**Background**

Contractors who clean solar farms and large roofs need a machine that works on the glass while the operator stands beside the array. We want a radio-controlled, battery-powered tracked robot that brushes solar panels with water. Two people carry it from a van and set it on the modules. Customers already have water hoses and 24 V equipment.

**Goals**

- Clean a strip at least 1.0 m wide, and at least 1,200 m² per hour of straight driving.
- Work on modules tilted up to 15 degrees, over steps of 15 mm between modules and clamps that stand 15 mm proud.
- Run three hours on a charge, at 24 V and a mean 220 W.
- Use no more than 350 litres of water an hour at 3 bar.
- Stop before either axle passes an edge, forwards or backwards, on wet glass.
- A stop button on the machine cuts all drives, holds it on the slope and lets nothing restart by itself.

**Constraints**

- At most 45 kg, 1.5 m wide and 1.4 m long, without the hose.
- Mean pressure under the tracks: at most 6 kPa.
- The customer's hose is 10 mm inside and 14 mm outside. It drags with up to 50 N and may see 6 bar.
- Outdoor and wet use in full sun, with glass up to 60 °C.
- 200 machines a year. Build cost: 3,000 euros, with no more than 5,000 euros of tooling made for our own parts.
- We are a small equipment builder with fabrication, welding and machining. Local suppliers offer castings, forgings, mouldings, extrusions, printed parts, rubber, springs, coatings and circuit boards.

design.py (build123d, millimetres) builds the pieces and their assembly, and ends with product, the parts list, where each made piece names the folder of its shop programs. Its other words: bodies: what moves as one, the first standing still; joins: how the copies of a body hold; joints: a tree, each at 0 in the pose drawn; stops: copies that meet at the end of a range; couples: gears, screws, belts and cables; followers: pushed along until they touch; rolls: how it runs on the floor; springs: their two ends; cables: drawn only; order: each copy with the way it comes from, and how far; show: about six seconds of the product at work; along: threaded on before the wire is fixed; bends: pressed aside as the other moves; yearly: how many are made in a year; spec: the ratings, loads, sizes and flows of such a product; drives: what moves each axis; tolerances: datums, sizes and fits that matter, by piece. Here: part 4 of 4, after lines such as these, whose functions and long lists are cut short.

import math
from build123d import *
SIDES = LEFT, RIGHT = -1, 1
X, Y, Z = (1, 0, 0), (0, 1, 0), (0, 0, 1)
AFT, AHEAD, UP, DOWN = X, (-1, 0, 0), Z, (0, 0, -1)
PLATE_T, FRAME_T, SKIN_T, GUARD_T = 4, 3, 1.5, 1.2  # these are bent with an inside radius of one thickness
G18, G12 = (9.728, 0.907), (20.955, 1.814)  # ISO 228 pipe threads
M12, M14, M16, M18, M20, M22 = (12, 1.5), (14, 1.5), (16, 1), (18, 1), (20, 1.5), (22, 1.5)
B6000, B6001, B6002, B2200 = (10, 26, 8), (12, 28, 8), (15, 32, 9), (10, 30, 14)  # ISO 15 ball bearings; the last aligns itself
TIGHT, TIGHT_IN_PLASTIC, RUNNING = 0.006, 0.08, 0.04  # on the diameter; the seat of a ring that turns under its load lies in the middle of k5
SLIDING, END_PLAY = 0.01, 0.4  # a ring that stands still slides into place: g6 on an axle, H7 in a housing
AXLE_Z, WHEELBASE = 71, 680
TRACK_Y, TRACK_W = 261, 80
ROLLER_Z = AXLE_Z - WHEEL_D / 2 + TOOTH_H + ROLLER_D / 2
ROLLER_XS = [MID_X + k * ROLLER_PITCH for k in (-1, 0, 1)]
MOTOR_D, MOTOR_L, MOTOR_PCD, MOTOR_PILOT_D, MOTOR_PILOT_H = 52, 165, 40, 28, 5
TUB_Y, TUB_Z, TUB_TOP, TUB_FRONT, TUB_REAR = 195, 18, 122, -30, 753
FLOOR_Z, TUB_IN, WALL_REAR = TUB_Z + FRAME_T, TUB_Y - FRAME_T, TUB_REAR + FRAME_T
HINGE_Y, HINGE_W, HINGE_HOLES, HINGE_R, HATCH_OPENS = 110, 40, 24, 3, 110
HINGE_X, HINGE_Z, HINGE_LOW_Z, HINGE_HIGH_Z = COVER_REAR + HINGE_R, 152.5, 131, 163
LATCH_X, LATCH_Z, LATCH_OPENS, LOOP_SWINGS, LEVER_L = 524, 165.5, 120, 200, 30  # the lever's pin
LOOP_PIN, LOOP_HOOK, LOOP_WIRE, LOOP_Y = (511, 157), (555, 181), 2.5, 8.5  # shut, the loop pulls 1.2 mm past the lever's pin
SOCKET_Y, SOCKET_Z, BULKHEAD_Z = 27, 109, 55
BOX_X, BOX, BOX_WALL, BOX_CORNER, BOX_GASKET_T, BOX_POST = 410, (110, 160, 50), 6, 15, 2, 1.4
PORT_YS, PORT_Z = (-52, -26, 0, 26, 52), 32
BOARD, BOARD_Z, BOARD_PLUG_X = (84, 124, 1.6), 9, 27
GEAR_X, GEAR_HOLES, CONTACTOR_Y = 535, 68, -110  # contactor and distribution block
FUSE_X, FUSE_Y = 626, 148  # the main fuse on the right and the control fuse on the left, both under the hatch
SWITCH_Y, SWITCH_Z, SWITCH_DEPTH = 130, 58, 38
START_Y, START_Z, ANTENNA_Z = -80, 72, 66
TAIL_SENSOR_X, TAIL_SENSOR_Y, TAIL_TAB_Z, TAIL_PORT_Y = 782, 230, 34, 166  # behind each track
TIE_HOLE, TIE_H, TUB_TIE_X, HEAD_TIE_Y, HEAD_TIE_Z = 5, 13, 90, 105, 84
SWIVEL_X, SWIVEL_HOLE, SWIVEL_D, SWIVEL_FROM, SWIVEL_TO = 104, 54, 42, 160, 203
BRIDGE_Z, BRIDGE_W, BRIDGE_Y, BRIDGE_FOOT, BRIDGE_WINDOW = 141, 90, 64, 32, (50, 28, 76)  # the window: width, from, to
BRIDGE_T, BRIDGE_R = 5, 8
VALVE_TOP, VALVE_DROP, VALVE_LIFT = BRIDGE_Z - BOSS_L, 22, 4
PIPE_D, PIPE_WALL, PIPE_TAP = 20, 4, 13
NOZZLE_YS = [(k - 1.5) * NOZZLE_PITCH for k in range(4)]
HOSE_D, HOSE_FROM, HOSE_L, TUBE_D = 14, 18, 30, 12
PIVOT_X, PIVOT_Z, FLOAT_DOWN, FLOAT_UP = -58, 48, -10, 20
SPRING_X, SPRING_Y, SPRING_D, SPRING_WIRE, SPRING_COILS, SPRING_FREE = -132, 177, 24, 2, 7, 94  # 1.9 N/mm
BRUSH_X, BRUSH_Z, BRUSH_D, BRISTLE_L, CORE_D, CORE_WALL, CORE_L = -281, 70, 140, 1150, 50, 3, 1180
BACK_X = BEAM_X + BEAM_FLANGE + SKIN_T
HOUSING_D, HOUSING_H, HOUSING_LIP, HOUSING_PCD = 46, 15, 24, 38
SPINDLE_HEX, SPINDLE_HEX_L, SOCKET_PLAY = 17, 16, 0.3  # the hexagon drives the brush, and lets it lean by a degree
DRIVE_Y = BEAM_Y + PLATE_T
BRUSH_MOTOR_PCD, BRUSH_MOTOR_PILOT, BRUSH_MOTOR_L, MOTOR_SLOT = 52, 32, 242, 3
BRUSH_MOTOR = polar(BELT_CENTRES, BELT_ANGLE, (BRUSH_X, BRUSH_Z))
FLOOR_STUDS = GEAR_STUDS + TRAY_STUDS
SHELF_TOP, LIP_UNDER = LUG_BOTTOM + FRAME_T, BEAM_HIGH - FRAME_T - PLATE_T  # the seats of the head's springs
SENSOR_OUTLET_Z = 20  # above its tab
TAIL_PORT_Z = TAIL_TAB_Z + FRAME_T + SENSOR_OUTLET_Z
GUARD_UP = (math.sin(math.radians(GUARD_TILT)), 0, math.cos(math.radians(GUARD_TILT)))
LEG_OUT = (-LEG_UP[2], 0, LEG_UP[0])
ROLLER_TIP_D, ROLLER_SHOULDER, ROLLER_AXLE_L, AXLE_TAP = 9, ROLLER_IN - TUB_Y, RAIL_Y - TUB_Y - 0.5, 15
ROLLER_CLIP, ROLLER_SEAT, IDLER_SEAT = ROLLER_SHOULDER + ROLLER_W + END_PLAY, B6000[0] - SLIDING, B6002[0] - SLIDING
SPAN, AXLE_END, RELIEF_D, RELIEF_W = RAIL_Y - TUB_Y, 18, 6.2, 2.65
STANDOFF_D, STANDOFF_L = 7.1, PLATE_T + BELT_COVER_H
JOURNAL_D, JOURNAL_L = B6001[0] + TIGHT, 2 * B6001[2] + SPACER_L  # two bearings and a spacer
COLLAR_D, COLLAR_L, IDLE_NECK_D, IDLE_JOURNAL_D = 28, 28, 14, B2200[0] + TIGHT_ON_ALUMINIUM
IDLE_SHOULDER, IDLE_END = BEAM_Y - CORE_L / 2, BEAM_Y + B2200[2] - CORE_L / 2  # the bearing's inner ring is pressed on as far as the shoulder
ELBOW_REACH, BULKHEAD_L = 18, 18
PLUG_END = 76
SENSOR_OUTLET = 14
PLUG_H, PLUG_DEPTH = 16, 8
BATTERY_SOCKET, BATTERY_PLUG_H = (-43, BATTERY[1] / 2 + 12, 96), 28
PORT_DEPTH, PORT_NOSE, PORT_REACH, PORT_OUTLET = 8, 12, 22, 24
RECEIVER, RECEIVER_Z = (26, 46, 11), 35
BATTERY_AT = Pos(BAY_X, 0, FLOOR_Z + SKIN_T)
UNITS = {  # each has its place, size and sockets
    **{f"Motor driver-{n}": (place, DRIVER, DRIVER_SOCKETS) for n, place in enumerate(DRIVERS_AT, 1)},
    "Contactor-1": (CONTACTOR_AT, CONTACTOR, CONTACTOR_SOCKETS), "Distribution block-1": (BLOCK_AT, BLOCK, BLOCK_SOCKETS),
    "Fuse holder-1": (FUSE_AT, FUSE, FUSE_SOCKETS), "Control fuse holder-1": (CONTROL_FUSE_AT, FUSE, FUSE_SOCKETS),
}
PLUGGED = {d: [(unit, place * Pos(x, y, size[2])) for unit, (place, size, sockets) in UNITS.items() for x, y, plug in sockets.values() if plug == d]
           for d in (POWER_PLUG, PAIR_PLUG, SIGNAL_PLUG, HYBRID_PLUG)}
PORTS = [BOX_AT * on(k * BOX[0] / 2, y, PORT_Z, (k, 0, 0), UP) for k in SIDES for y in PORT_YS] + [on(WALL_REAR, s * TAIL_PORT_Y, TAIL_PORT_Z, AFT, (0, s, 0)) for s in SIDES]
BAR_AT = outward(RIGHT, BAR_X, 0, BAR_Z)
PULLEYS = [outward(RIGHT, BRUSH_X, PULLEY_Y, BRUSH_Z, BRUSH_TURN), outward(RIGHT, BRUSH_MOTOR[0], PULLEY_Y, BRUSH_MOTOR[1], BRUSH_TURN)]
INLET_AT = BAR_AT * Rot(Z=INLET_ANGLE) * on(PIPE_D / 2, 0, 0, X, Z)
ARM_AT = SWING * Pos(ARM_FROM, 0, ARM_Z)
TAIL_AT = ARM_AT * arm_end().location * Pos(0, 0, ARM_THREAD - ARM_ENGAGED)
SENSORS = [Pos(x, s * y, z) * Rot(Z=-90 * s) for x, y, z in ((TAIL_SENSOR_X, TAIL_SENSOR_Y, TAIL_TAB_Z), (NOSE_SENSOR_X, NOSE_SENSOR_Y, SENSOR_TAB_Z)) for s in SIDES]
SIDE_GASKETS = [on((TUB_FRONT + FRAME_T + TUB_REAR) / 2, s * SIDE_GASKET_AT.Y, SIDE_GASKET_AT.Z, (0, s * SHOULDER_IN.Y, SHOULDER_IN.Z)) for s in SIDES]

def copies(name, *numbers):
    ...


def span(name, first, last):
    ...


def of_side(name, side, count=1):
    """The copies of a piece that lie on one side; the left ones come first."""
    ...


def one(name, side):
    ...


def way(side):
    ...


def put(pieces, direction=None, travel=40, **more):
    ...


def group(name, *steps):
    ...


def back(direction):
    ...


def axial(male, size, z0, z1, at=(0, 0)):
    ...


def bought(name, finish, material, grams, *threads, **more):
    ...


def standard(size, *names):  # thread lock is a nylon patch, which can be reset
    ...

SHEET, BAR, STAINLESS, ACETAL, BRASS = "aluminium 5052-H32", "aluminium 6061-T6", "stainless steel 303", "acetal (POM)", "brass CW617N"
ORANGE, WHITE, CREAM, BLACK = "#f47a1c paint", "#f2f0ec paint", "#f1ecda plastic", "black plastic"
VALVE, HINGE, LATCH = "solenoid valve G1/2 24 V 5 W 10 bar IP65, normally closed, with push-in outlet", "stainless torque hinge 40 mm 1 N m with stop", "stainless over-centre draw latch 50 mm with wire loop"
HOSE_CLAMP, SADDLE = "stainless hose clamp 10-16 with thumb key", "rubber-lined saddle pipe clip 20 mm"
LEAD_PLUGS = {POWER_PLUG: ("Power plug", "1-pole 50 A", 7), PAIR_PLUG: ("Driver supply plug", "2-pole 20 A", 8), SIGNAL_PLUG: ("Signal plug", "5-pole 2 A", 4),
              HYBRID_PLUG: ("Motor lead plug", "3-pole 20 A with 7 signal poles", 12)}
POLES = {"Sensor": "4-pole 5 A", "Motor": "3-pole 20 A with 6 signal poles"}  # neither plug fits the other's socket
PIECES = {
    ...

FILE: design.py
    "Hose clamp": bought(HOSE_CLAMP, "stainless steel", "stainless steel 304", 8),
    "Hose clamp key": bought(HOSE_CLAMP, "#f2d21c plastic", "PP", 2),
    "Bulkhead elbow": bought("push-in bulkhead elbow for 12 mm tube", BLACK, "PBT-GF30", 25, axial(True, M20, 0, -BULKHEAD_L)),
    "Inlet elbow": bought("push-in swivel elbow R1/8 for 12 mm tube", "white plastic", "PBT-GF30", 22, axial(True, G18, 0, -5)),
    "Nozzle": bought("flat fan nozzle R1/8, 1.2 l/min at 3 bar", "stainless steel", STAINLESS, 9, axial(True, G18, 0, -5)),
    "Bar plug": bought("brass hexagon plug M14x1.5 with O-ring", "brass", BRASS, 35, axial(True, M14, 0, -11)),
    "Saddle clip": bought(SADDLE, "stainless steel", "stainless steel 304", 12),
    "Saddle liner": bought(SADDLE, "black rubber", "rubber EPDM", 1),
    "Hinge fixed leaf": bought(HINGE, "stainless steel", "stainless steel 304", 18),
    "Hinge moving leaf": bought(HINGE, "stainless steel", "stainless steel 304", 12),
    "Latch base": bought(LATCH, "stainless steel", "stainless steel 304", 12),
    "Latch lever": bought(LATCH, "stainless steel", "stainless steel 304", 10),
    "Latch loop": bought(LATCH, "stainless steel", "stainless steel 304", 5),
    "Latch keeper": bought("stainless latch keeper", "stainless steel", "stainless steel 304", 5),
    "Vent plug": bought("membrane vent plug M12x1.5", "stainless steel", "stainless steel 304", 10, axial(True, M12, 0, -9)),
    **{name: bought(f"lock nut M{d}x{pitch}", BLACK, "PA6", 3, axial(False, (d, pitch), 0, 4)) for name, (d, pitch) in (("Small panel nut", M12), ("Port nut", M12), ("Start button nut", M16), ("Sensor nut", M18), ("Panel nut", M20), ("Switch nut", M22))},
    "Latch rivet": {"bought": "RIVET 3x3", "finish": "aluminium", "material": SHEET},

    **standard("DIN6799 8", "Roller clip"),
    **standard("DIN6799 12", "Idler clip"),
    **standard("STUD M4x12", "Floor stud", "Guard stud"),
    **standard("STUD M5x16", "Bracket stud"),
    **standard(f"STANDOFF M4x{STANDOFF_L}", "Standoff"),
    **standard("CLINCH M4", "Wall nut", "Roller plate nut", "Rail nut", "Hatch nut", "Saddle nut", "Arm nut"),
    **standard("CLINCH M5", "Strap nut"),
    **standard("CLINCH M6", "Link nut"),
    **standard("ISO10511 M4", "Floor nut", "Guard nut"),
    **standard("ISO7040 M5", "Flange nut", "Bracket nut", "Buffer nut"),
    **standard("ISO7040 M6", "Drive plate nut"),
    **standard("ISO7040 M8", "Axle nut"),
    **standard("ISO7089 M4", "Cover shim"),
    **standard("ISO7089 M8", "Axle washer"),
    **standard("ISO4017 M5x55", "Outer draw screw, thread lock"),
    **standard("ISO4017 M5x90", "Inner draw screw, thread lock"),
    **standard("ISO4026 M4x4", "Collar set screw", "Pulley set screw, thread lock"),
    **standard("ISO4762 M5x12", "Hub screw, thread lock"),
    **standard("ISO4762 M5x25", "Motor screw, thread lock"),
    **standard("ISO4762 M5x30", "Wheel screw, thread lock"),
    **standard("ISO4762 M6x20", "Pivot screw, thread lock"),
    **standard("ISO7380 M3x6", "Board screw"),
    **standard("ISO7380 M3x8", "Lid screw"),
    **standard("ISO7380 M4x6", "Hatch screw, thread lock"),
    **standard("ISO7380 M4x8", "Belt cover screw, thread lock", "Saddle screw, thread lock"),
    **standard("ISO7380 M4x10", "Roller plate screw, thread lock", "Tension plate screw, thread lock", "Cover screw, thread lock"),
    **standard("ISO7380 M4x12", "Housing screw, thread lock"),
    **standard("ISO7380 M4x20", "Idle housing screw, thread lock"),
    **standard("ISO7380 M5x8", "Guard screw, thread lock"),
    **standard("ISO7380 M5x10", "Strap screw, thread lock"),
    **standard("ISO7380 M5x12", "Brush motor screw, thread lock"),
    **standard("ISO7380 M5x16", "Flange screw", "Boss screw, thread lock"),
    **standard("ISO7380 M6x16", "Roller axle screw, thread lock", "Spacer screw, thread lock", "Rail screw, thread lock", "Handle screw, thread lock", "Drive plate screw"),
}

NAME = {LEFT: "left", RIGHT: "right"}
RAIL = {LEFT: "Left rail-1", RIGHT: "Right rail-1"}
LINK = {LEFT: "Left link-1", RIGHT: "Right link-1"}
ROLLERS = [(3 * (side > 0) + k + 1, side, x) for side in SIDES for k, x in enumerate(ROLLER_XS)]


def rings(bearing, n):
    return [f"{bearing} inner ring-{n}", f"{bearing} outer ring-{n}"]


BODIES = {
    "chassis": ["Tub-1"],
    **{f"{NAME[s]} drive wheel": [one(name, s) for name in ("Drive wheel", "Track gearmotor shaft", "Key", "Drive hub", "Hub washer", "Hub screw, thread lock", "Stub axle", "Flange bearing inner ring", "Collar set screw")] + of_side("Wheel screw, thread lock", s, 4)
       for s in SIDES},
    **{f"{NAME[s]} idler": [one("Idler wheel", s), *of_side("Idler bearing outer ring", s, 2)] for s in SIDES},
    **{f"roller {n}": [f"Road roller-{n}", *copies("Roller bearing outer ring", 2 * n - 1, 2 * n)] for n, _, _ in ROLLERS},
    "head": [f"{name}-1" for name in ("Head beam", "Beam flange", "Idle arm", "Left link", "Right link", "Drive plate", "Motor hood", "Brush gearmotor", "Brush belt", "Belt cover rim",
                                      "Belt cover face", "Splash guard", "Spray bar", "Inlet elbow", "Bearing housing", "Idle bearing outer ring", "Spindle housing")]
    + [c for name in ("Strap post", "Sensor tab", "Drive plate screw", "Drive plate nut", "Locating pin", "Brush bearing outer ring", "Standoff", "Belt cover screw, thread lock", "Guard strap", "Guard screw, thread lock",
                      "Strap nut", "Guard stud", "Guard nut", "Bar plug", "Saddle clip", "Saddle liner") for c in span(name, 1, 2)]
    + [c for name in ("Pivot sleeve", "Pivot screw, thread lock", "Brush motor screw, thread lock", "Strap screw, thread lock", "Nozzle", "Saddle nut", "Saddle screw, thread lock",
                      "Link nut", "Arm nut", "Housing screw, thread lock", "Idle housing screw, thread lock") for c in span(name, 1, 4)]
    + [c for name in ("Edge sensor", "Sensor nut", "Cable tie", "Buffer", "Buffer nut") for c in span(name, 3, 4)]
    + span("Beam back", 1, 3),
    "brush": ["Roller brush-1", "Idle plug-1", "Drive plug-1", "Drive spindle-1", "Idle bearing inner ring-1", "Pulley-1", "Key-3", "Pulley set screw, thread lock-1",
              *[c for name in ("Spring pin", "Pulley spacer", "Brush bearing inner ring") for c in span(name, 1, 2)]],
    "brush motor shaft": ["Brush gearmotor shaft-1", "Pulley-2", "Key-4", "Pulley set screw, thread lock-2"],
    "hose arm": ["Swivel body-1", "Swivel elbow-1", "Hose arm-1", "Hose tail-1", "Supply hose-1", "Hose clamp-1", "Hose clamp key-1"],
    "hatch": ["Hatch-1", "Hatch liner-1", "Vent plug-1", "Small panel nut-2", "Latch keeper-1", *span("Latch rivet", 3, 4), *span("Hinge moving leaf", 1, 2), *span("Hatch nut", 1, 4), *span("Hatch screw, thread lock", 1, 4)],
    "latch": ["Latch lever-1"],
    "latch loop": ["Latch loop-1"],
    "valve plunger": ["Water valve plunger-1"],
}


def joined(kind, pieces, host):
    return [[piece, host, kind] for piece in pieces]


JOINS = [
    *joined("weld", ["Front wall-1", "Rear wall-1", *span("Side angle", 1, 2)], "Tub-1"),  # TIG, as are all seams; the front wall from outside, clear of the gearheads
    *joined("weld", span("Tail tab", 1, 2), "Rear wall-1"),
    *joined("weld", span("Coaming", 1, 2), "Cover-1"),
    ["Coaming-1", "Coaming-2", "weld"],
    *joined("weld", ["Beam flange-1", "Idle arm-1", *LINK.values(), *span("Beam back", 1, 3), *span("Strap post", 1, 2)], "Head beam-1"),  # the backs are stitched, so that the box drains
    *joined("weld", span("Beam back", 1, 2), "Left link-1"),
    *joined("weld", span("Beam back", 2, 3), "Right link-1"),
    ["Sensor tab-1", "Beam back-1", "weld"],
    ["Sensor tab-2", "Beam back-3", "weld"],
    ["Motor hood-1", "Drive plate-1", "weld"],
    ["Belt cover rim-1", "Belt cover face-1", "weld"],
    *joined("press", span("Floor stud", 1, len(FLOOR_STUDS)) + span("Bracket stud", 1, 4) + span("Pivot bush", 1, 2), "Tub-1"),
    *joined("press", span("Wall nut", 1, 2), "Front wall-1"),
    *joined("press", span("Wall nut", 3, 6), "Rear wall-1"),
    *joined("press", span("Hatch nut", 1, 4), "Hatch-1"),
    *joined("press", span("Cable tie", 1, 2), "Swivel bracket-1"),
    *joined("press", span("Cable tie", 3, 4), "Beam back-2"),
    *joined("press", span("Standoff", 1, 2), "Drive plate-1"),
    *joined("press", span("Guard stud", 1, 2), "Splash guard-1"),
    *joined("press", span("Spring pin", 1, 2), "Roller brush-1"),
    *[join for s in SIDES for join in (
        *joined("press", of_side("Rail nut", s, 4), RAIL[s]),
        *joined("press", of_side("Roller plate nut", s, 2), one("Roller plate", s)),
        *joined("press", of_side("Link nut", s, 2), LINK[s]),
        *joined("press", [one("Strap nut", s), *of_side("Saddle nut", s, 2)], one("Guard strap", s)),
        *joined("press", of_side("Idler bearing outer ring", s, 2), one("Idler wheel", s)),
        *joined("snap", of_side("Idler clip", s, 2), one("Idler axle", s)),
        [one("Shaft seal", s), one("Seal housing", s), "press"],
        [one("Saddle liner", s), "Spray bar-1", "clamp"],
    )],
    *[join for n, _, _ in ROLLERS for join in (
        *joined("press", copies("Roller bearing outer ring", 2 * n - 1, 2 * n), f"Road roller-{n}"),
        [f"Roller clip-{n}", f"Roller axle-{n}", "snap"],
    )],
    ["Idle bearing outer ring-1", "Bearing housing-1", "press"],
    ["Idle bearing inner ring-1", "Idle plug-1", "press"],
    *joined("press", span("Arm nut", 1, 4), "Idle arm-1"),
    *joined("press", span("Brush bearing inner ring", 1, 2), "Drive spindle-1"),
    *[join for plate in ("Beam flange-1", "Drive plate-1") for join in joined("press", span("Locating pin", 1, 2), plate)],
    *[[f"{LEAD_PLUGS[d][0]}-{n}", unit, "press"] for d in PLUGGED for n, (unit, _) in enumerate(PLUGGED[d], 1)],
    ["Battery plug-1", "Battery-1", "press"],
    ["Spring pin-1", "Idle plug-1", "press"],
    ["Spring pin-2", "Drive plug-1", "press"],
    ["Cover gasket-1", "Front wall-1", "glue"],
    ["Cover gasket-2", "Rear wall-1", "glue"],
    *joined("glue", span("Side gasket", 1, 2), "Cover-1"),
    ["Hatch liner-1", "Hatch-1", "glue"],
    ["Box gasket-1", "Controller box-1", "glue"],
    ["Radio receiver-1", "Controller box-1", "glue"],  # foam tape
    ["Supply hose-1", "Hose tail-1", "press"],  # pushed over the barbs; beyond its first 30 mm the hose is one of the cables
    ["Hose clamp-1", "Supply hose-1", "clamp"],
]


def hinge(name, base, moves, at, axis=Y, **more):
    return {"name": name, "type": "hinge", "on": base, "moves": moves, "at": list(at), "axis": list(axis), **more}


FORWARD = (0, -1, 0)  # a wheel that turns about this axis rolls ahead
JOINTS = [
    *[hinge(f"{NAME[s]} track", "chassis", f"{NAME[s]} drive wheel", (0, s * TRACK_Y, AXLE_Z), FORWARD) for s in SIDES],
    *[hinge(f"{NAME[s]} idler", "chassis", f"{NAME[s]} idler", (WHEELBASE, s * TRACK_Y, AXLE_Z), FORWARD) for s in SIDES],
    *[hinge(f"roller {n}", "chassis", f"roller {n}", (x, s * TRACK_Y, ROLLER_Z), FORWARD) for n, s, x in ROLLERS],
    # The head floats on its springs and bristles: it sinks below 0 as far as the bristles bend or have worn, or over a step down.
    hinge("head float", "chassis", "head", (PIVOT_X, 0, PIVOT_Z), range=[FLOAT_DOWN, FLOAT_UP], holds_by="load"),
    hinge("brush motor", "head", "brush motor shaft", (BRUSH_MOTOR[0], DRIVE_Y, BRUSH_MOTOR[1])),
    hinge("brush", "head", "brush", (BRUSH_X, 0, BRUSH_Z)),
    hinge("hose swivel", "chassis", "hose arm", (SWIVEL_X, 0, SWIVEL_FROM), UP),  # swung ahead, the arm passes over guard and feed tube until the brush has risen 30 mm
    hinge("latch", "chassis", "latch", (LATCH_X, 0, LATCH_Z), range=[0, LATCH_OPENS], holds_by=["Latch loop-1", "Latch keeper-1"]),
    hinge("latch loop", "latch", "latch loop", (LOOP_PIN[0], 0, LOOP_PIN[1]), FORWARD, range=[0, LOOP_SWINGS]),
    hinge("hatch", "chassis", "hatch", (HINGE_X, 0, HINGE_Z), range=[0, HATCH_OPENS], after={"hose swivel": 90, "latch": LATCH_OPENS, "latch loop": LOOP_SWINGS}, holds_by=["Hinge fixed leaf-1", "Hinge moving leaf-1"]),
    {"name": "water valve", "type": "slide", "on": "chassis", "moves": "valve plunger", "at": [SWIVEL_X, 0, VALVE_TOP - VALVE_DROP], "axis": list(AFT), "range": [-VALVE_LIFT, 0]},
]


def wheel_unit(name, wheel, bearing, n, axle, clips, side):
    """A wheel with its two bearings, on its axle."""
    out = way(side)
    return group(name, put(wheel), put(rings(bearing, 2 * n - 1), back(out), 20), put(rings(bearing, 2 * n), out, 20), put(axle, back(out), 150), put(clips, AHEAD, 25))


def track_side(s):
    out, inside, n = way(s), way(-s), 1 + (s > 0)
    return [
        put([one("Track gearmotor", s), one("Track gearmotor shaft", s)], path=[[0, -s * 52, 0], [60, 0, 0], [0, 0, 130]]),
        group(f"{NAME[s]} seal", put(one("Seal housing", s)), put(one("Shaft seal", s), inside, 20)),
        put(f"@{NAME[s]} seal", out, 60),
        put(of_side("Motor screw, thread lock", s, 4), out),
        put(one("Key", s), AFT, 15),
        put(one("Drive hub", s), out),
        put(one("Hub washer", s), out, 40),
        put(one("Hub screw, thread lock", s), out, 55),
        put(one("Drive wheel", s), out, 80),
        put(one("Stub axle", s), out, 40),
        put(of_side("Wheel screw, thread lock", s, 4), out, 45),
        *[step for k, side, _ in ROLLERS if side == s for step in (
            wheel_unit(f"roller unit {k}", f"Road roller-{k}", "Roller bearing", k, f"Roller axle-{k}", f"Roller clip-{k}", s),
            put(f"@roller unit {k}", out), put(f"Roller axle screw, thread lock-{k}", inside, 25))],
        *[step for rod_copy, screw in zip(of_side("Rail spacer", s, 2), of_side("Spacer screw, thread lock", s, 2)) for step in (put(rod_copy, out), put(screw, inside, 25))],
        wheel_unit(f"{NAME[s]} idler unit", one("Idler wheel", s), "Idler bearing", n, one("Idler axle", s), of_side("Idler clip", s, 2), s),
        put(f"@{NAME[s]} idler unit", out),
        put(one("Axle washer", s), inside, 25),
        put(f"Axle nut-{n}", inside, 25),
        put(one("Track belt", s), in_place="wound"),  # the endless belt slides on from the side, with the idler slid ahead
        group(f"{NAME[s]} roller plate", put(one("Roller plate", s)), put(of_side("Roller plate nut", s, 2), inside, 10)),
        group(f"{NAME[s]} rail", put(RAIL[s]), put(of_side("Rail nut", s, 4), inside, 10),
              put([one("Flange bearing", s), one("Flange bearing inner ring", s)], inside, 20),
              put(of_side("Flange screw", s, 2), out, 25), put(of_side("Flange nut", s, 2), inside, 20),
              put(f"@{NAME[s]} roller plate", inside, 20), put(of_side("Roller plate screw, thread lock", s, 2), out, 25),
              put(one("Tension plate", s), out, 35), put(of_side("Tension plate screw, thread lock", s, 4), out, 25),
              put(of_side("Carrying handle", s, 2), out, 20), put(of_side("Handle screw, thread lock", s, 4), inside, 25)),
        put(f"@{NAME[s]} rail", out, 50),
        put(of_side("Rail screw, thread lock", s, 2), out, 30),
        put(one("Collar set screw", s), UP, 70),
        put([one("Inner draw screw, thread lock", s), one("Outer draw screw, thread lock", s)], AFT, 100),
        put(f"Axle nut-{n + 2}", out, 25),
    ]


def along(place, axis=Z):
    return [round(v, 4) for v in (place * Pos(*axis)).position - place.position]


PIN_WAY, MOTOR_KEY_WAY = (along(place, X) for place in PULLEYS)
ORDER = [
    put("Tub-1"), put("Front wall-1", UP, 110), put("Rear wall-1", AFT), *[put(one("Side angle", s), way(s)) for s in SIDES], put(span("Tail tab", 1, 2), AFT),
    put(span("Floor stud", 1, len(FLOOR_STUDS)) + span("Bracket stud", 1, 4), DOWN, 20),
    put(span("Wall nut", 1, 2), AFT, 25), put(span("Wall nut", 3, 6), AHEAD, 25),
    *[put(one("Pivot bush", s), way(s), 10) for s in SIDES],
    put(span("Buffer", 1, 2), UP), put(span("Buffer nut", 1, 2), DOWN, 15),
    put(span("Edge sensor", 1, 2), UP), put(span("Sensor nut", 1, 2), DOWN, 15),
    *track_side(LEFT), *track_side(RIGHT),
    put(["Sensor socket-1", "Motor socket-1", "Bulkhead elbow-1"], AHEAD, 30), put(span("Panel nut", 1, 3), AFT, 25),
    put("Antenna-1", AFT, 20), put("Small panel nut-1", AHEAD, 45), put(span("Port socket", 11, 12), AFT, 20), put(span("Port nut", 1, 2), AHEAD, 30),
    put("Emergency stop button-1", AFT, 50), put("Switch nut-1", AHEAD, 45), put("Main switch-1", path=[[-90, 0, 0], [0, 0, 120]]), put("Switch nut-2", AFT, 30),

    put("Battery tray-1", path=[[0, 0, 11], [-40, 0, 0], [0, 0, 120]]), put("Start button-1", AFT, 30), put("Start button nut-1", AHEAD, 30),
    put([*span("Motor driver", 1, 3), "Contactor-1", "Distribution block-1", "Fuse holder-1", "Control fuse holder-1"], UP, 130),
    group("controller", put("Controller box-1"), put(span("Port socket", 1, 5), AHEAD, 20), put(span("Port socket", 6, 10), AFT, 20),
          put("Controller board-1", UP, 60), put(span("Board screw", 1, 6), UP, 60), put("Radio receiver-1", UP, 30), put("Box gasket-1", UP, 20), put("Box lid-1", UP, 30), put(span("Lid screw", 1, 4), UP, 20)),
    put("@controller", UP, 130),
    group("swivel", put("Swivel bracket-1"), put("Swivel boss-1", DOWN, 130), put(span("Boss screw, thread lock", 1, 4), UP, 20), put(["Water valve-1", "Water valve plunger-1"], DOWN, 110),
          put(["Swivel stem-1", "Swivel body-1"], UP, 30), *[put(one("Cable tie", s), way(-s), 10) for s in SIDES]),
    put("@swivel", UP, 130),
    put(span("Floor nut", 1, len(FLOOR_STUDS)) + span("Bracket nut", 1, 4), UP, 130),
    put([copy for d, (name, *_) in LEAD_PLUGS.items() for copy in span(name, 1, len(PLUGGED[d]))], UP, 110),
    put(span("Port plug", 1, 5), path=[[-12, 0, 0], [0, 0, 110]]), put(span("Port plug", 6, 10), path=[[12, 0, 0], [0, 0, 110]]), put(span("Port plug", 11, 12), AFT, 20),

    *[group(f"{NAME[s]} strap", put(one("Guard strap", s)), put(one("Strap nut", s), back(GUARD_UP), 10), put(of_side("Saddle nut", s, 2), back(LEG_OUT), 20)) for s in SIDES],
    group("idle end", put("Bearing housing-1"), put(rings("Idle bearing", 1), Y, 20), put("Idle plug-1", Y, 20)),  # the anvil backs the inner ring through the housing's lip
    group("spindle", put("Drive spindle-1"), put(rings("Brush bearing", 1), Y, 70), put("Pulley spacer-2", Y, 60), put(rings("Brush bearing", 2), Y, 50), put("Spindle housing-1", way(LEFT), 60)),
    group("brush", put("Roller brush-1"), put("@idle end", way(LEFT)), put("Drive plug-1", Y), put(span("Spring pin", 1, 2), PIN_WAY, 80)),
    group("drive end", put("Drive plate-1"), put("Motor hood-1", way(LEFT)), put(span("Standoff", 1, 2), way(LEFT), 50),
          put("@spindle", way(LEFT), 45), put(span("Housing screw, thread lock", 1, 4), Y, 20),
          put(["Brush gearmotor-1", "Brush gearmotor shaft-1"], way(LEFT), 320), put(span("Brush motor screw, thread lock", 1, 4), Y, 20)),
    group("belt cover", put("Belt cover face-1"), put("Belt cover rim-1", way(LEFT), 20)),
    group("guard", put("Splash guard-1"), put(span("Guard stud", 1, 2), GUARD_UP, 20)),
    group("spray bar", put("Spray bar-1"), put(span("Nozzle", 1, 4), AFT, 15), put("Inlet elbow-1", along(INLET_AT), 15), *[put(one("Bar plug", s), way(s), 20) for s in SIDES]),
    group("head", put("Head beam-1"), put("Beam flange-1", Y), put("Idle arm-1", AHEAD), put("Beam back-2", AFT), put([*LINK.values()], AFT),
          put(copies("Beam back", 1, 3), AFT, 160), put(span("Sensor tab", 1, 2), AFT), put(span("Strap post", 1, 2), UP),
          put(span("Cable tie", 3, 4), AFT, 15), *[put(of_side("Link nut", s, 2), way(s), 10) for s in SIDES],
          put(span("Edge sensor", 3, 4), UP), put(span("Sensor nut", 3, 4), DOWN, 20),
          put(span("Arm nut", 1, 4), Y, 10), put(span("Buffer", 3, 4), DOWN), put(span("Buffer nut", 3, 4), UP, 15),
          put("@left strap", UP, 80), put("@right strap", UP, 80), put(span("Strap screw, thread lock", 1, 4), way(LEFT), 20),
          put("@drive end", Y, 320), put(span("Locating pin", 1, 2), Y, 20), put(span("Drive plate screw", 1, 2), Y, 25), put(span("Drive plate nut", 1, 2), way(LEFT), 20),
          put("@brush", path=[[0, -SPINDLE_HEX_L - 1, 0], [0, 0, -160]]), put(span("Idle housing screw, thread lock", 1, 4), way(LEFT), 25),
          put("Pulley spacer-1", Y), put("Key-3", PIN_WAY, 10), put("Key-4", MOTOR_KEY_WAY, 10), put(span("Pulley", 1, 2), Y), put("Pulley set screw, thread lock-1", PIN_WAY, 15), put("Pulley set screw, thread lock-2", MOTOR_KEY_WAY, 15),
          put("Brush belt-1", in_place="wound"),  # it goes on together with the flanged pulleys
          put("@belt cover", Y, 50), put(span("Belt cover screw, thread lock", 1, 2), Y, 20),
          put("@spray bar", LEG_OUT, 40), *[put([one("Saddle clip", s), one("Saddle liner", s)], LEG_OUT, 30) for s in SIDES], put(span("Saddle screw, thread lock", 1, 4), LEG_OUT, 20),
          put("@guard", path=[[12 * GUARD_UP[0], 0, 12 * GUARD_UP[2]], [0, 0, 120]]), put(span("Guard screw, thread lock", 1, 2), GUARD_UP, 20), put(span("Guard nut", 1, 2), back(GUARD_UP), 10)),
    put(span("Head spring", 1, 2), UP), put("@head", UP, 130),
    *[step for s in SIDES for step in (put(of_side("Pivot sleeve", s, 2), way(-s), 20), put(of_side("Pivot screw, thread lock", s, 2), way(-s), 25))],

    put(span("Cover gasket", 1, 2), UP, 20),
    group("cover", put("Cover-1"), put("Coaming-1", UP), put("Coaming-2", UP), *[put(one("Side gasket", s), along(place), 40) for s, place in zip(SIDES, SIDE_GASKETS)]),
    put(span("Cover shim", 1, 2), AHEAD, 10), put(span("Cover screw, thread lock", 1, 2), AHEAD, 20),
    put("@cover", UP, 130),
    put("Battery-1", UP, 160), put("Battery plug-1", UP, 70),
    group("hatch", put("Hatch-1"), put(span("Hatch nut", 1, 4), AHEAD, 10), put("Latch keeper-1", UP, 10), put(span("Latch rivet", 3, 4), UP, 20), put("Hatch liner-1", DOWN, 30),
          put("Vent plug-1", UP, 20), put("Small panel nut-2", DOWN, 25),
          *[put([one("Hinge fixed leaf", s), one("Hinge moving leaf", s)], AFT, 20) for s in SIDES], put(span("Hatch screw, thread lock", 1, 4), AFT, 20)),
    put("@hatch", UP, 60),
    put(span("Cover screw, thread lock", 3, 6), AFT, 20),
    put(["Latch base-1", "Latch lever-1", "Latch loop-1"], path=[[2, 0, 0], [0, 0, 40]]), put("Latch rivet-2", UP, 20),
    put("Latch rivet-1", path=[[0, 0, 5], [-LEVER_L, 0, 0], [0, 0, 20]]),  # it is set with the lever open
    *[put([f"{use} plug ring-1", f"{use} plug-1"], AHEAD, 20) for use in POLES],
    # All pipe threads go in with sealant.
    put("Swivel elbow-1", UP, 20), put("Hose arm-1", along(ARM_AT, X), 20),
    put("Hose tail-1", along(TAIL_AT), 20), put("Supply hose-1", along(TAIL_AT), 40), put(["Hose clamp-1", "Hose clamp key-1"], along(TAIL_AT), 50),
]


def cable(d, finish, through):
    tidy = lambda v: [round(c, 3) for c in v]
    return {"d": d, "finish": finish, "through": [[body, tidy(point), tidy(heading.normalized())] for body, point, heading in through]}


def laid(d, finish, *corners):
    """A cable in the tub: straight from corner to corner, and bent round each at 3.5 diameters."""
    points = [Vector(corner) for corner in corners]
    ways = [(b - a).normalized() for a, b in zip(points, points[1:])]
    through = [(points[0], ways[0])]
    for point, before, after in zip(points[1:], ways, ways[1:]):
        reach = 3.5 * d * math.tan(math.radians(before.get_angle(after)) / 2)
        through += [(point - before * reach, before), (point + after * reach, after)]
    return cable(d, finish, [("chassis", *place) for place in [*through, (points[-1], ways[-1])]])


def hung(d, finish, leaves, arrives, *stretches):
    """A cable in a free curve; each stretch is a body and the points that ride on it."""
    places = [(body, Vector(point)) for body, *points in stretches for point in points]
    ways = [(b - a).normalized() for (_, a), (_, b) in zip(places, places[1:])]
    headings = [Vector(leaves), *[a + b for a, b in zip(ways, ways[1:])], Vector(arrives)]
    return cable(d, finish, [(*place, heading) for place, heading in zip(places, headings)])


def spot(place, *at):
    return tuple((place * Pos(*at)).position)


def from_plug(unit, name, z):
    """Up from the plug in a unit's socket to the height z."""
    place, size, sockets = UNITS[f"{unit}-1" if unit not in UNITS else unit]
    x, y, top = spot(place, *sockets[name][:2], size[2] + PLUG_H)
    return [(x, y, top), (x, y, z)]


def from_port(end, n, z, aside=0):
    """Up from a plug at the front (-1) or rear (1) end of the controller to the height z."""
    x, y = BOX_X + end * (BOX[0] / 2 + PORT_REACH), PORT_YS[n] + aside
    return [(x, y, LANE_Z + PORT_OUTLET), (x, y, z)]


def pigtail(end, y):
    """From a plug on the board to the back of its port."""
    x = BOX_X + end * BOARD_PLUG_X
    return [(x, y, BOARD_TOP), (x, y, LANE_Z), (BOX_X + end * (BOX[0] / 2 - PORT_DEPTH), y, LANE_Z)]


RED, DARK, GREY, CLEAR_TUBE, OLIVE = "red plastic", "black rubber", "grey plastic", "#c9cbc4 rubber", "#b7b078 rubber"
BOARD_TOP, LANE_Y, LANE_Z = FLOOR_Z + BOARD_Z + BOARD[2], BRIDGE_Y - BRIDGE_T - TIE_H, FLOOR_Z + PORT_Z
SWITCH_END, SOCKET_END, PLUG_TIP, TAIL_PORT_END = WALL_REAR - SWITCH_DEPTH, TUB_FRONT + 16, TUB_FRONT - PLUG_END, WALL_REAR - PORT_DEPTH
VALVE_Z, (PACK_X, PACK_Y, PACK_Z) = VALVE_TOP - VALVE_DROP, spot(BATTERY_AT * Pos(*BATTERY_SOCKET), 0, 0, BATTERY_PLUG_H / 2)
RECEIVER_Y, RECEIVER_LEAD_Z, TIE_X = BOX[1] / 2 - BOX_WALL - RECEIVER[2], FLOOR_Z + RECEIVER_Z + 5, BACK_X + TIE_H
MOTOR_OUTLET = (BRUSH_MOTOR[0], DRIVE_Y - BRUSH_MOTOR_L - 8, BRUSH_MOTOR[1] - 14)
SENSOR_LEADS = [spot(place, SENSOR_OUTLET, 0, FRAME_T + SENSOR_OUTLET_Z) for place in SENSORS]
DRIVERS = span("Motor driver", 1, 3)

# Rails
#   battery rail  25.9 V, 30 A fuse: battery > fuse > main switch > contactor, 6 mm2
#   drive rail    25.9 V, 30 A: contactor > distribution block > three drivers, 2 x 2.5 mm2, 12 A peak each
#   control rail  25.9 V, 3 A fuse: the tap on the contactor's inlet > control fuse, 2.5 mm2 > controller, 0.34 mm2; the board makes 5 V, 0.5 A from it
#   run rail      25.9 V, 0.4 A: control rail > stop button > start button, or the contactor's own make contact beside it > the contactor's coil and the water valve
# Loads and inputs
#   track motors, their Hall encoders and brakes: drivers 1 and 3, one hybrid cable each (3 x 1.5 mm2 and 7 signal cores)
#   brush motor and its Hall encoder: driver 2, a hybrid cable through the right socket and plug
#   drivers: the board's ports J2 to J4 (speed, direction, pulses, ground)
#   edge sensors: the nose pair on J5 through the left socket and plug, the tail pair on J7 through the rear wall's ports
#   stop and start buttons: J6. The stop cuts all drives, lets the brakes fall and shuts the valve; released, it starts nothing until the start button is pressed
#   water valve: output J8; contactor: J9, with its coil, its make contact, and the mirror contact that tells the controller of a stop or a welded pole
#   radio receiver: port J10, with its antenna in the rear wall
CABLES = [
    laid(5, RED, (PACK_X, PACK_Y + 10, PACK_Z), *from_plug("Fuse holder", "in", PACK_Z)[::-1]),
    laid(5, RED, *from_plug("Fuse holder", "out", 92), (678, 142, 92), (696, SWITCH_Y + 6, SWITCH_Z), (SWITCH_END, SWITCH_Y + 6, SWITCH_Z)),
    laid(5, RED, (SWITCH_END, SWITCH_Y - 5, SWITCH_Z), (600, SWITCH_Y - 5, SWITCH_Z), (560, SWITCH_Y - 5, 114), (560, -60, 114), *from_plug("Contactor", "in", 114)[::-1]),
    laid(5, RED, *from_plug("Contactor", "out", 102), *from_plug("Distribution block", "plus", 102)[::-1]),
    laid(5, DARK, (PACK_X - 15, PACK_Y, PACK_Z), (GEAR_X + 10, PACK_Y, PACK_Z), *from_plug("Distribution block", "minus", PACK_Z)[::-1]),
    *[laid(7, DARK, *from_plug("Distribution block", n, 122), (470, 17 * (n - 1), 122), *from_plug(driver, "power", 122)[::-1]) for n, driver in enumerate(DRIVERS)],
    laid(3.6, RED, *from_plug("Contactor", "feed", 98), *from_plug("Control fuse holder", "in", 98)[::-1]),
    laid(2.2, RED, *from_port(1, 1, 110, -1.25), (500, -FUSE_Y, 110), *from_plug("Control fuse holder", "out", 110)[::-1]),
    laid(2.2, DARK, *from_port(1, 1, 88, 1.25), (515, -8.5, 88), (535, -8.5, 88), *from_plug("Distribution block", "ground", 88)[::-1]),
    laid(4.5, GREY, *from_port(1, 2, 102), *from_plug("Contactor", "control", 102)[::-1]),
    laid(4, GREY, *from_port(1, 0, 96), (490, -168, 96), (670, -168, 96), (695, -SWITCH_Y, SWITCH_Z), (SWITCH_END, -SWITCH_Y, SWITCH_Z)),
    laid(3, GREY, (WALL_REAR - 16, START_Y - 7.5, START_Z), (WALL_REAR - 16, START_Y - 16, START_Z), (WALL_REAR - 16, 20 - SWITCH_Y, SWITCH_Z), (WALL_REAR - 16, 10.5 - SWITCH_Y, SWITCH_Z)),
    laid(4, GREY, *from_port(1, 4, 138, -2.25), (490, -TAIL_PORT_Y, 138), (670, -TAIL_PORT_Y, 138), (715, -TAIL_PORT_Y, TAIL_PORT_Z), (TAIL_PORT_END, -TAIL_PORT_Y, TAIL_PORT_Z)),

    laid(4, GREY, *from_port(1, 4, 104, 2.25), (490, TAIL_PORT_Y, 104), (670, TAIL_PORT_Y, 104), (715, TAIL_PORT_Y, TAIL_PORT_Z), (TAIL_PORT_END, TAIL_PORT_Y, TAIL_PORT_Z)),
    *[hung(4.5, DARK, way(s), way(s), ("chassis", spot(port, PORT_OUTLET, 0, PORT_REACH), lead)) for s, port, lead in zip(SIDES, PORTS[-2:], SENSOR_LEADS)],
    laid(2.8, DARK, (WALL_REAR - 12, 0, ANTENNA_Z), (731, 0, ANTENNA_Z), (731, 70, 86), (731, 111, 86), (540, 111, 86), (505, 60, 96), *from_port(1, 3, 96)[::-1]),
    laid(2.8, DARK, *pigtail(1, PORT_YS[3])[:0:-1], (BOX_X + 12, PORT_YS[3], RECEIVER_LEAD_Z), (BOX_X + 12, RECEIVER_Y, RECEIVER_LEAD_Z)),
    *[laid(4, GREY, *pigtail(end, y)) for end in SIDES for y in PORT_YS if (end, y) != (1, PORT_YS[3])],
    laid(4, GREY, (BOX_X, 0, BOARD_TOP), (BOX_X, 0, RECEIVER_LEAD_Z), (BOX_X, RECEIVER_Y, RECEIVER_LEAD_Z)),
    *[laid(4, GREY, *from_port(-1, 2 * n, 96), *from_plug(driver, "signal", 96)[::-1]) for n, driver in enumerate(DRIVERS)],
    laid(4, GREY, *from_port(-1, 3, 96), (295, LANE_Y, 96), (190, LANE_Y, 96), (170, LANE_Y, VALVE_Z), (SWIVEL_X + 40, LANE_Y, VALVE_Z), (SWIVEL_X + 40, 22, VALVE_Z)),
    laid(4.5, GREY, *from_port(-1, 1, SOCKET_Z), (295, -LANE_Y, SOCKET_Z), (60, -LANE_Y, SOCKET_Z), (20, -SOCKET_Y, SOCKET_Z), (SOCKET_END, -SOCKET_Y, SOCKET_Z)),
    *[laid(8, DARK, (MOTOR_D / 2 + 8, s * (TUB_IN - 100), AXLE_Z), (80, s * (TUB_IN - 100), AXLE_Z), (140, s * 105, 105), *from_plug(DRIVERS[1 + s], "motor", 105)[::-1]) for s in SIDES],
    laid(8, DARK, *from_plug(DRIVERS[1], "motor", SOCKET_Z), (170, LANE_Y, SOCKET_Z), (60, LANE_Y, SOCKET_Z), (20, SOCKET_Y, SOCKET_Z), (SOCKET_END, SOCKET_Y, SOCKET_Z)),
    laid(TUBE_D, CLEAR_TUBE, (SWIVEL_X - 20, 0, VALVE_Z), (52, 0, VALVE_Z), (2, 0, BULKHEAD_Z), (TUB_FRONT + 2, 0, BULKHEAD_Z)),

    hung(8, DARK, AHEAD, Y, ("chassis", (PLUG_TIP, SOCKET_Y, SOCKET_Z), (-138, 60, 110), (-104, 125, 124)), ("head", (-98, 197, 142), (-122, 280, 132), MOTOR_OUTLET)),
    hung(4.5, DARK, AHEAD, Y, ("chassis", (PLUG_TIP, 3 - SOCKET_Y, SOCKET_Z), (-128, 0, 102), (-134, 45, 80)),
         ("head", (TIE_X, HEAD_TIE_Y - 14, HEAD_TIE_Z), (TIE_X, HEAD_TIE_Y + 6, HEAD_TIE_Z), (-166, 165, 99), (-162, 215, 99), SENSOR_LEADS[3])),
    hung(4.5, DARK, AHEAD, back(Y), ("chassis", (PLUG_TIP, -3 - SOCKET_Y, SOCKET_Z), (-132, -38, 100), (-150, -60, 80)),
         ("head", (TIE_X, 8 - HEAD_TIE_Y, HEAD_TIE_Z), (TIE_X, -6 - HEAD_TIE_Y, HEAD_TIE_Z), (-166, -165, 99), (-162, -215, 99), SENSOR_LEADS[2])),
    hung(TUBE_D, CLEAR_TUBE, Y, back(Y), ("chassis", (TUB_FRONT - ELBOW_REACH, 12, BULKHEAD_Z), (TUB_FRONT - ELBOW_REACH, 45, BULKHEAD_Z), (-60, 105, 72), (-84, 140, 128)),
         ("head", (-150, 148, 192), (-216, 178, 212), (-280, 206, 224), (-354, 210, 228), (-404, 188, 168), (-415, 105, 126), *[tuple((INLET_AT * Pos(s, 0, ELBOW_REACH)).position) for s in (40, 12)])),
    hung(HOSE_D, OLIVE, along(TAIL_AT), AFT, ("hose arm", spot(TAIL_AT, 0, 0, HOSE_FROM + HOSE_L), (752, -113, 271), (858, -158, 241), (1020, -164, 202), (1086, -162, 197))),
]


def seat_held(d, z, face, band="js6"):
    """A bearing seat, and the face that locates its piece."""
    return {"general": "ISO 2768-mK", "datums": [list(face), [d / 2, 0, z]], "features": [{"at": [d / 2, 0, z], "size": band, "ra": 0.8}]}


product = {
    "name": "Tracked solar panel cleaning robot",
    "yearly": 200,
    "pieces": PIECES,
    "bodies": BODIES,
    "joins": JOINS,
    "joints": JOINTS,
    "stops": [
        *[{"joint": "head float", "at": end, "between": ["Pivot sleeve-2", "Tub-1"]} for end in (FLOAT_DOWN, FLOAT_UP)],
        *[{"joint": "water valve", "at": end, "between": ["Water valve plunger-1", "Water valve-1"]} for end in (-VALVE_LIFT, 0)],
        {"joint": "hatch", "at": HATCH_OPENS, "between": ["Hatch-1", "Hinge fixed leaf-1"]},
        *[{"joint": "latch", "at": end, "between": ["Latch lever-1", "Latch base-1"]} for end in (0, LATCH_OPENS)],
    ],
    "followers": [{"joint": "latch loop", "between": ["Latch loop-1", "Latch keeper-1", "Hatch-1"], "toward": -1}],
    "springs": [{"copy": one("Head spring", s), "from": ["chassis", [SPRING_X, s * SPRING_Y, SHELF_TOP]], "to": ["head", [SPRING_X, s * SPRING_Y, LIP_UNDER]]} for s in SIDES],
    "bends": [[f"Buffer-{n}", f"Buffer-{n + 2}"] for n in (1, 2)],
    "couples": [
        *[{"follows": f"{NAME[s]} idler", "drive": f"{NAME[s]} track", "between": [one("Idler wheel", s), one("Drive wheel", s)], "belt": one("Track belt", s)} for s in SIDES],
        *[{"follows": f"roller {n}", "drive": f"{NAME[s]} track", "between": [f"Road roller-{n}", one("Drive wheel", s)], "belt": one("Track belt", s)} for n, s, _ in ROLLERS],
        {"follows": "brush", "drive": "brush motor", "between": ["Pulley-1", "Pulley-2"], "belt": "Brush belt-1"},
    ],
    "drives": [
        *[{"joint": f"{NAME[s]} track", "by": [one("Track gearmotor", s), one("Track gearmotor shaft", s)], "rated": 8, "peak": 15, "speed": 600, "brake": True} for s in SIDES],
        {"joint": "brush motor", "by": ["Brush gearmotor-1", "Brush gearmotor shaft-1"], "rated": 3, "peak": 6, "speed": 2570},
        {"joint": "water valve", "by": ["Water valve-1", "Water valve plunger-1"], "rated": 25, "peak": 40, "speed": 100},
    ],
    "rolls": {"along": list(AHEAD), "wheels": [[f"{NAME[s]} track", one("Drive wheel", s)] for s in SIDES]},
    "tolerances": {
        "Roller axle": seat_held(ROLLER_SEAT, ROLLER_SHOULDER + 4, (6, 0, 0), "js7"),
        "Idler axle": seat_held(IDLER_SEAT, SPAN / 2, (6, 0, 0), "js7"),
        "Idle plug": seat_held(IDLE_JOURNAL_D, IDLE_END - 6, (CORE_D / 2, 0, 0)),
        "Drive spindle": seat_held(JOURNAL_D, 4, (7, 0, 0)),
        "Bearing housing": seat_held(B2200[1] - TIGHT, 4, (HOUSING_PCD / 2, 0, 0), "JS7"),
        "Spindle housing": seat_held(B6001[1] + SLIDING, 4, (HOUSING_PCD / 2, 0, 0), "JS7"),
    },
    "cables": CABLES,
    "order": ORDER,
    "show": [
        {"move": {"head float": 16, "water valve": -VALVE_LIFT}, "seconds": 0.7},
        {"move": {"head float": 0, "water valve": 0, "brush motor": 540}, "seconds": 0.7},
        {"move": {"roll": 600, "brush motor": 4500, "hose swivel": 35}, "seconds": 2.5, "steady": True},
        {"move": {"roll": 0, "brush motor": 8100, "hose swivel": -35}, "seconds": 2.3, "steady": True},
    ],
    "spec": {
        "size": [None, 1340, None],
        "grams": 40000,
        "volts": 24, "watts": 220, "run_hours": 3, "use": "outdoor, wet",
        "loads": [
            {"on": "Hose tail-1", "newtons": 50, "way": [0.87, 0, -0.5]},
            {"joint": "brush motor", "newton_metres": 6},
            *[{"in": pipe, "bar": 6} for pipe in ("Hose arm-1", "Spray bar-1")],
        ],
        "flows": [  # one passage; the feed tubes between its two parts are among the cables
            {"of": "water", "bar": 6, "in": list(spot(TAIL_AT, 0, 0, HOSE_FROM + HOSE_L - 2)), "out": [SWIVEL_X - 18, 0, VALVE_Z], "open": {"water valve": 0}, "shut": {"water valve": -VALVE_LIFT}, "bore": 4},
            {"of": "water", "bar": 6, "in": list((INLET_AT * Pos(10, 0, ELBOW_REACH)).position), "out": list((BAR_AT * Pos(PIPE_D / 2 + 7.5, 0, NOZZLE_YS[0])).position), "bore": 1},
        ],
    },
}
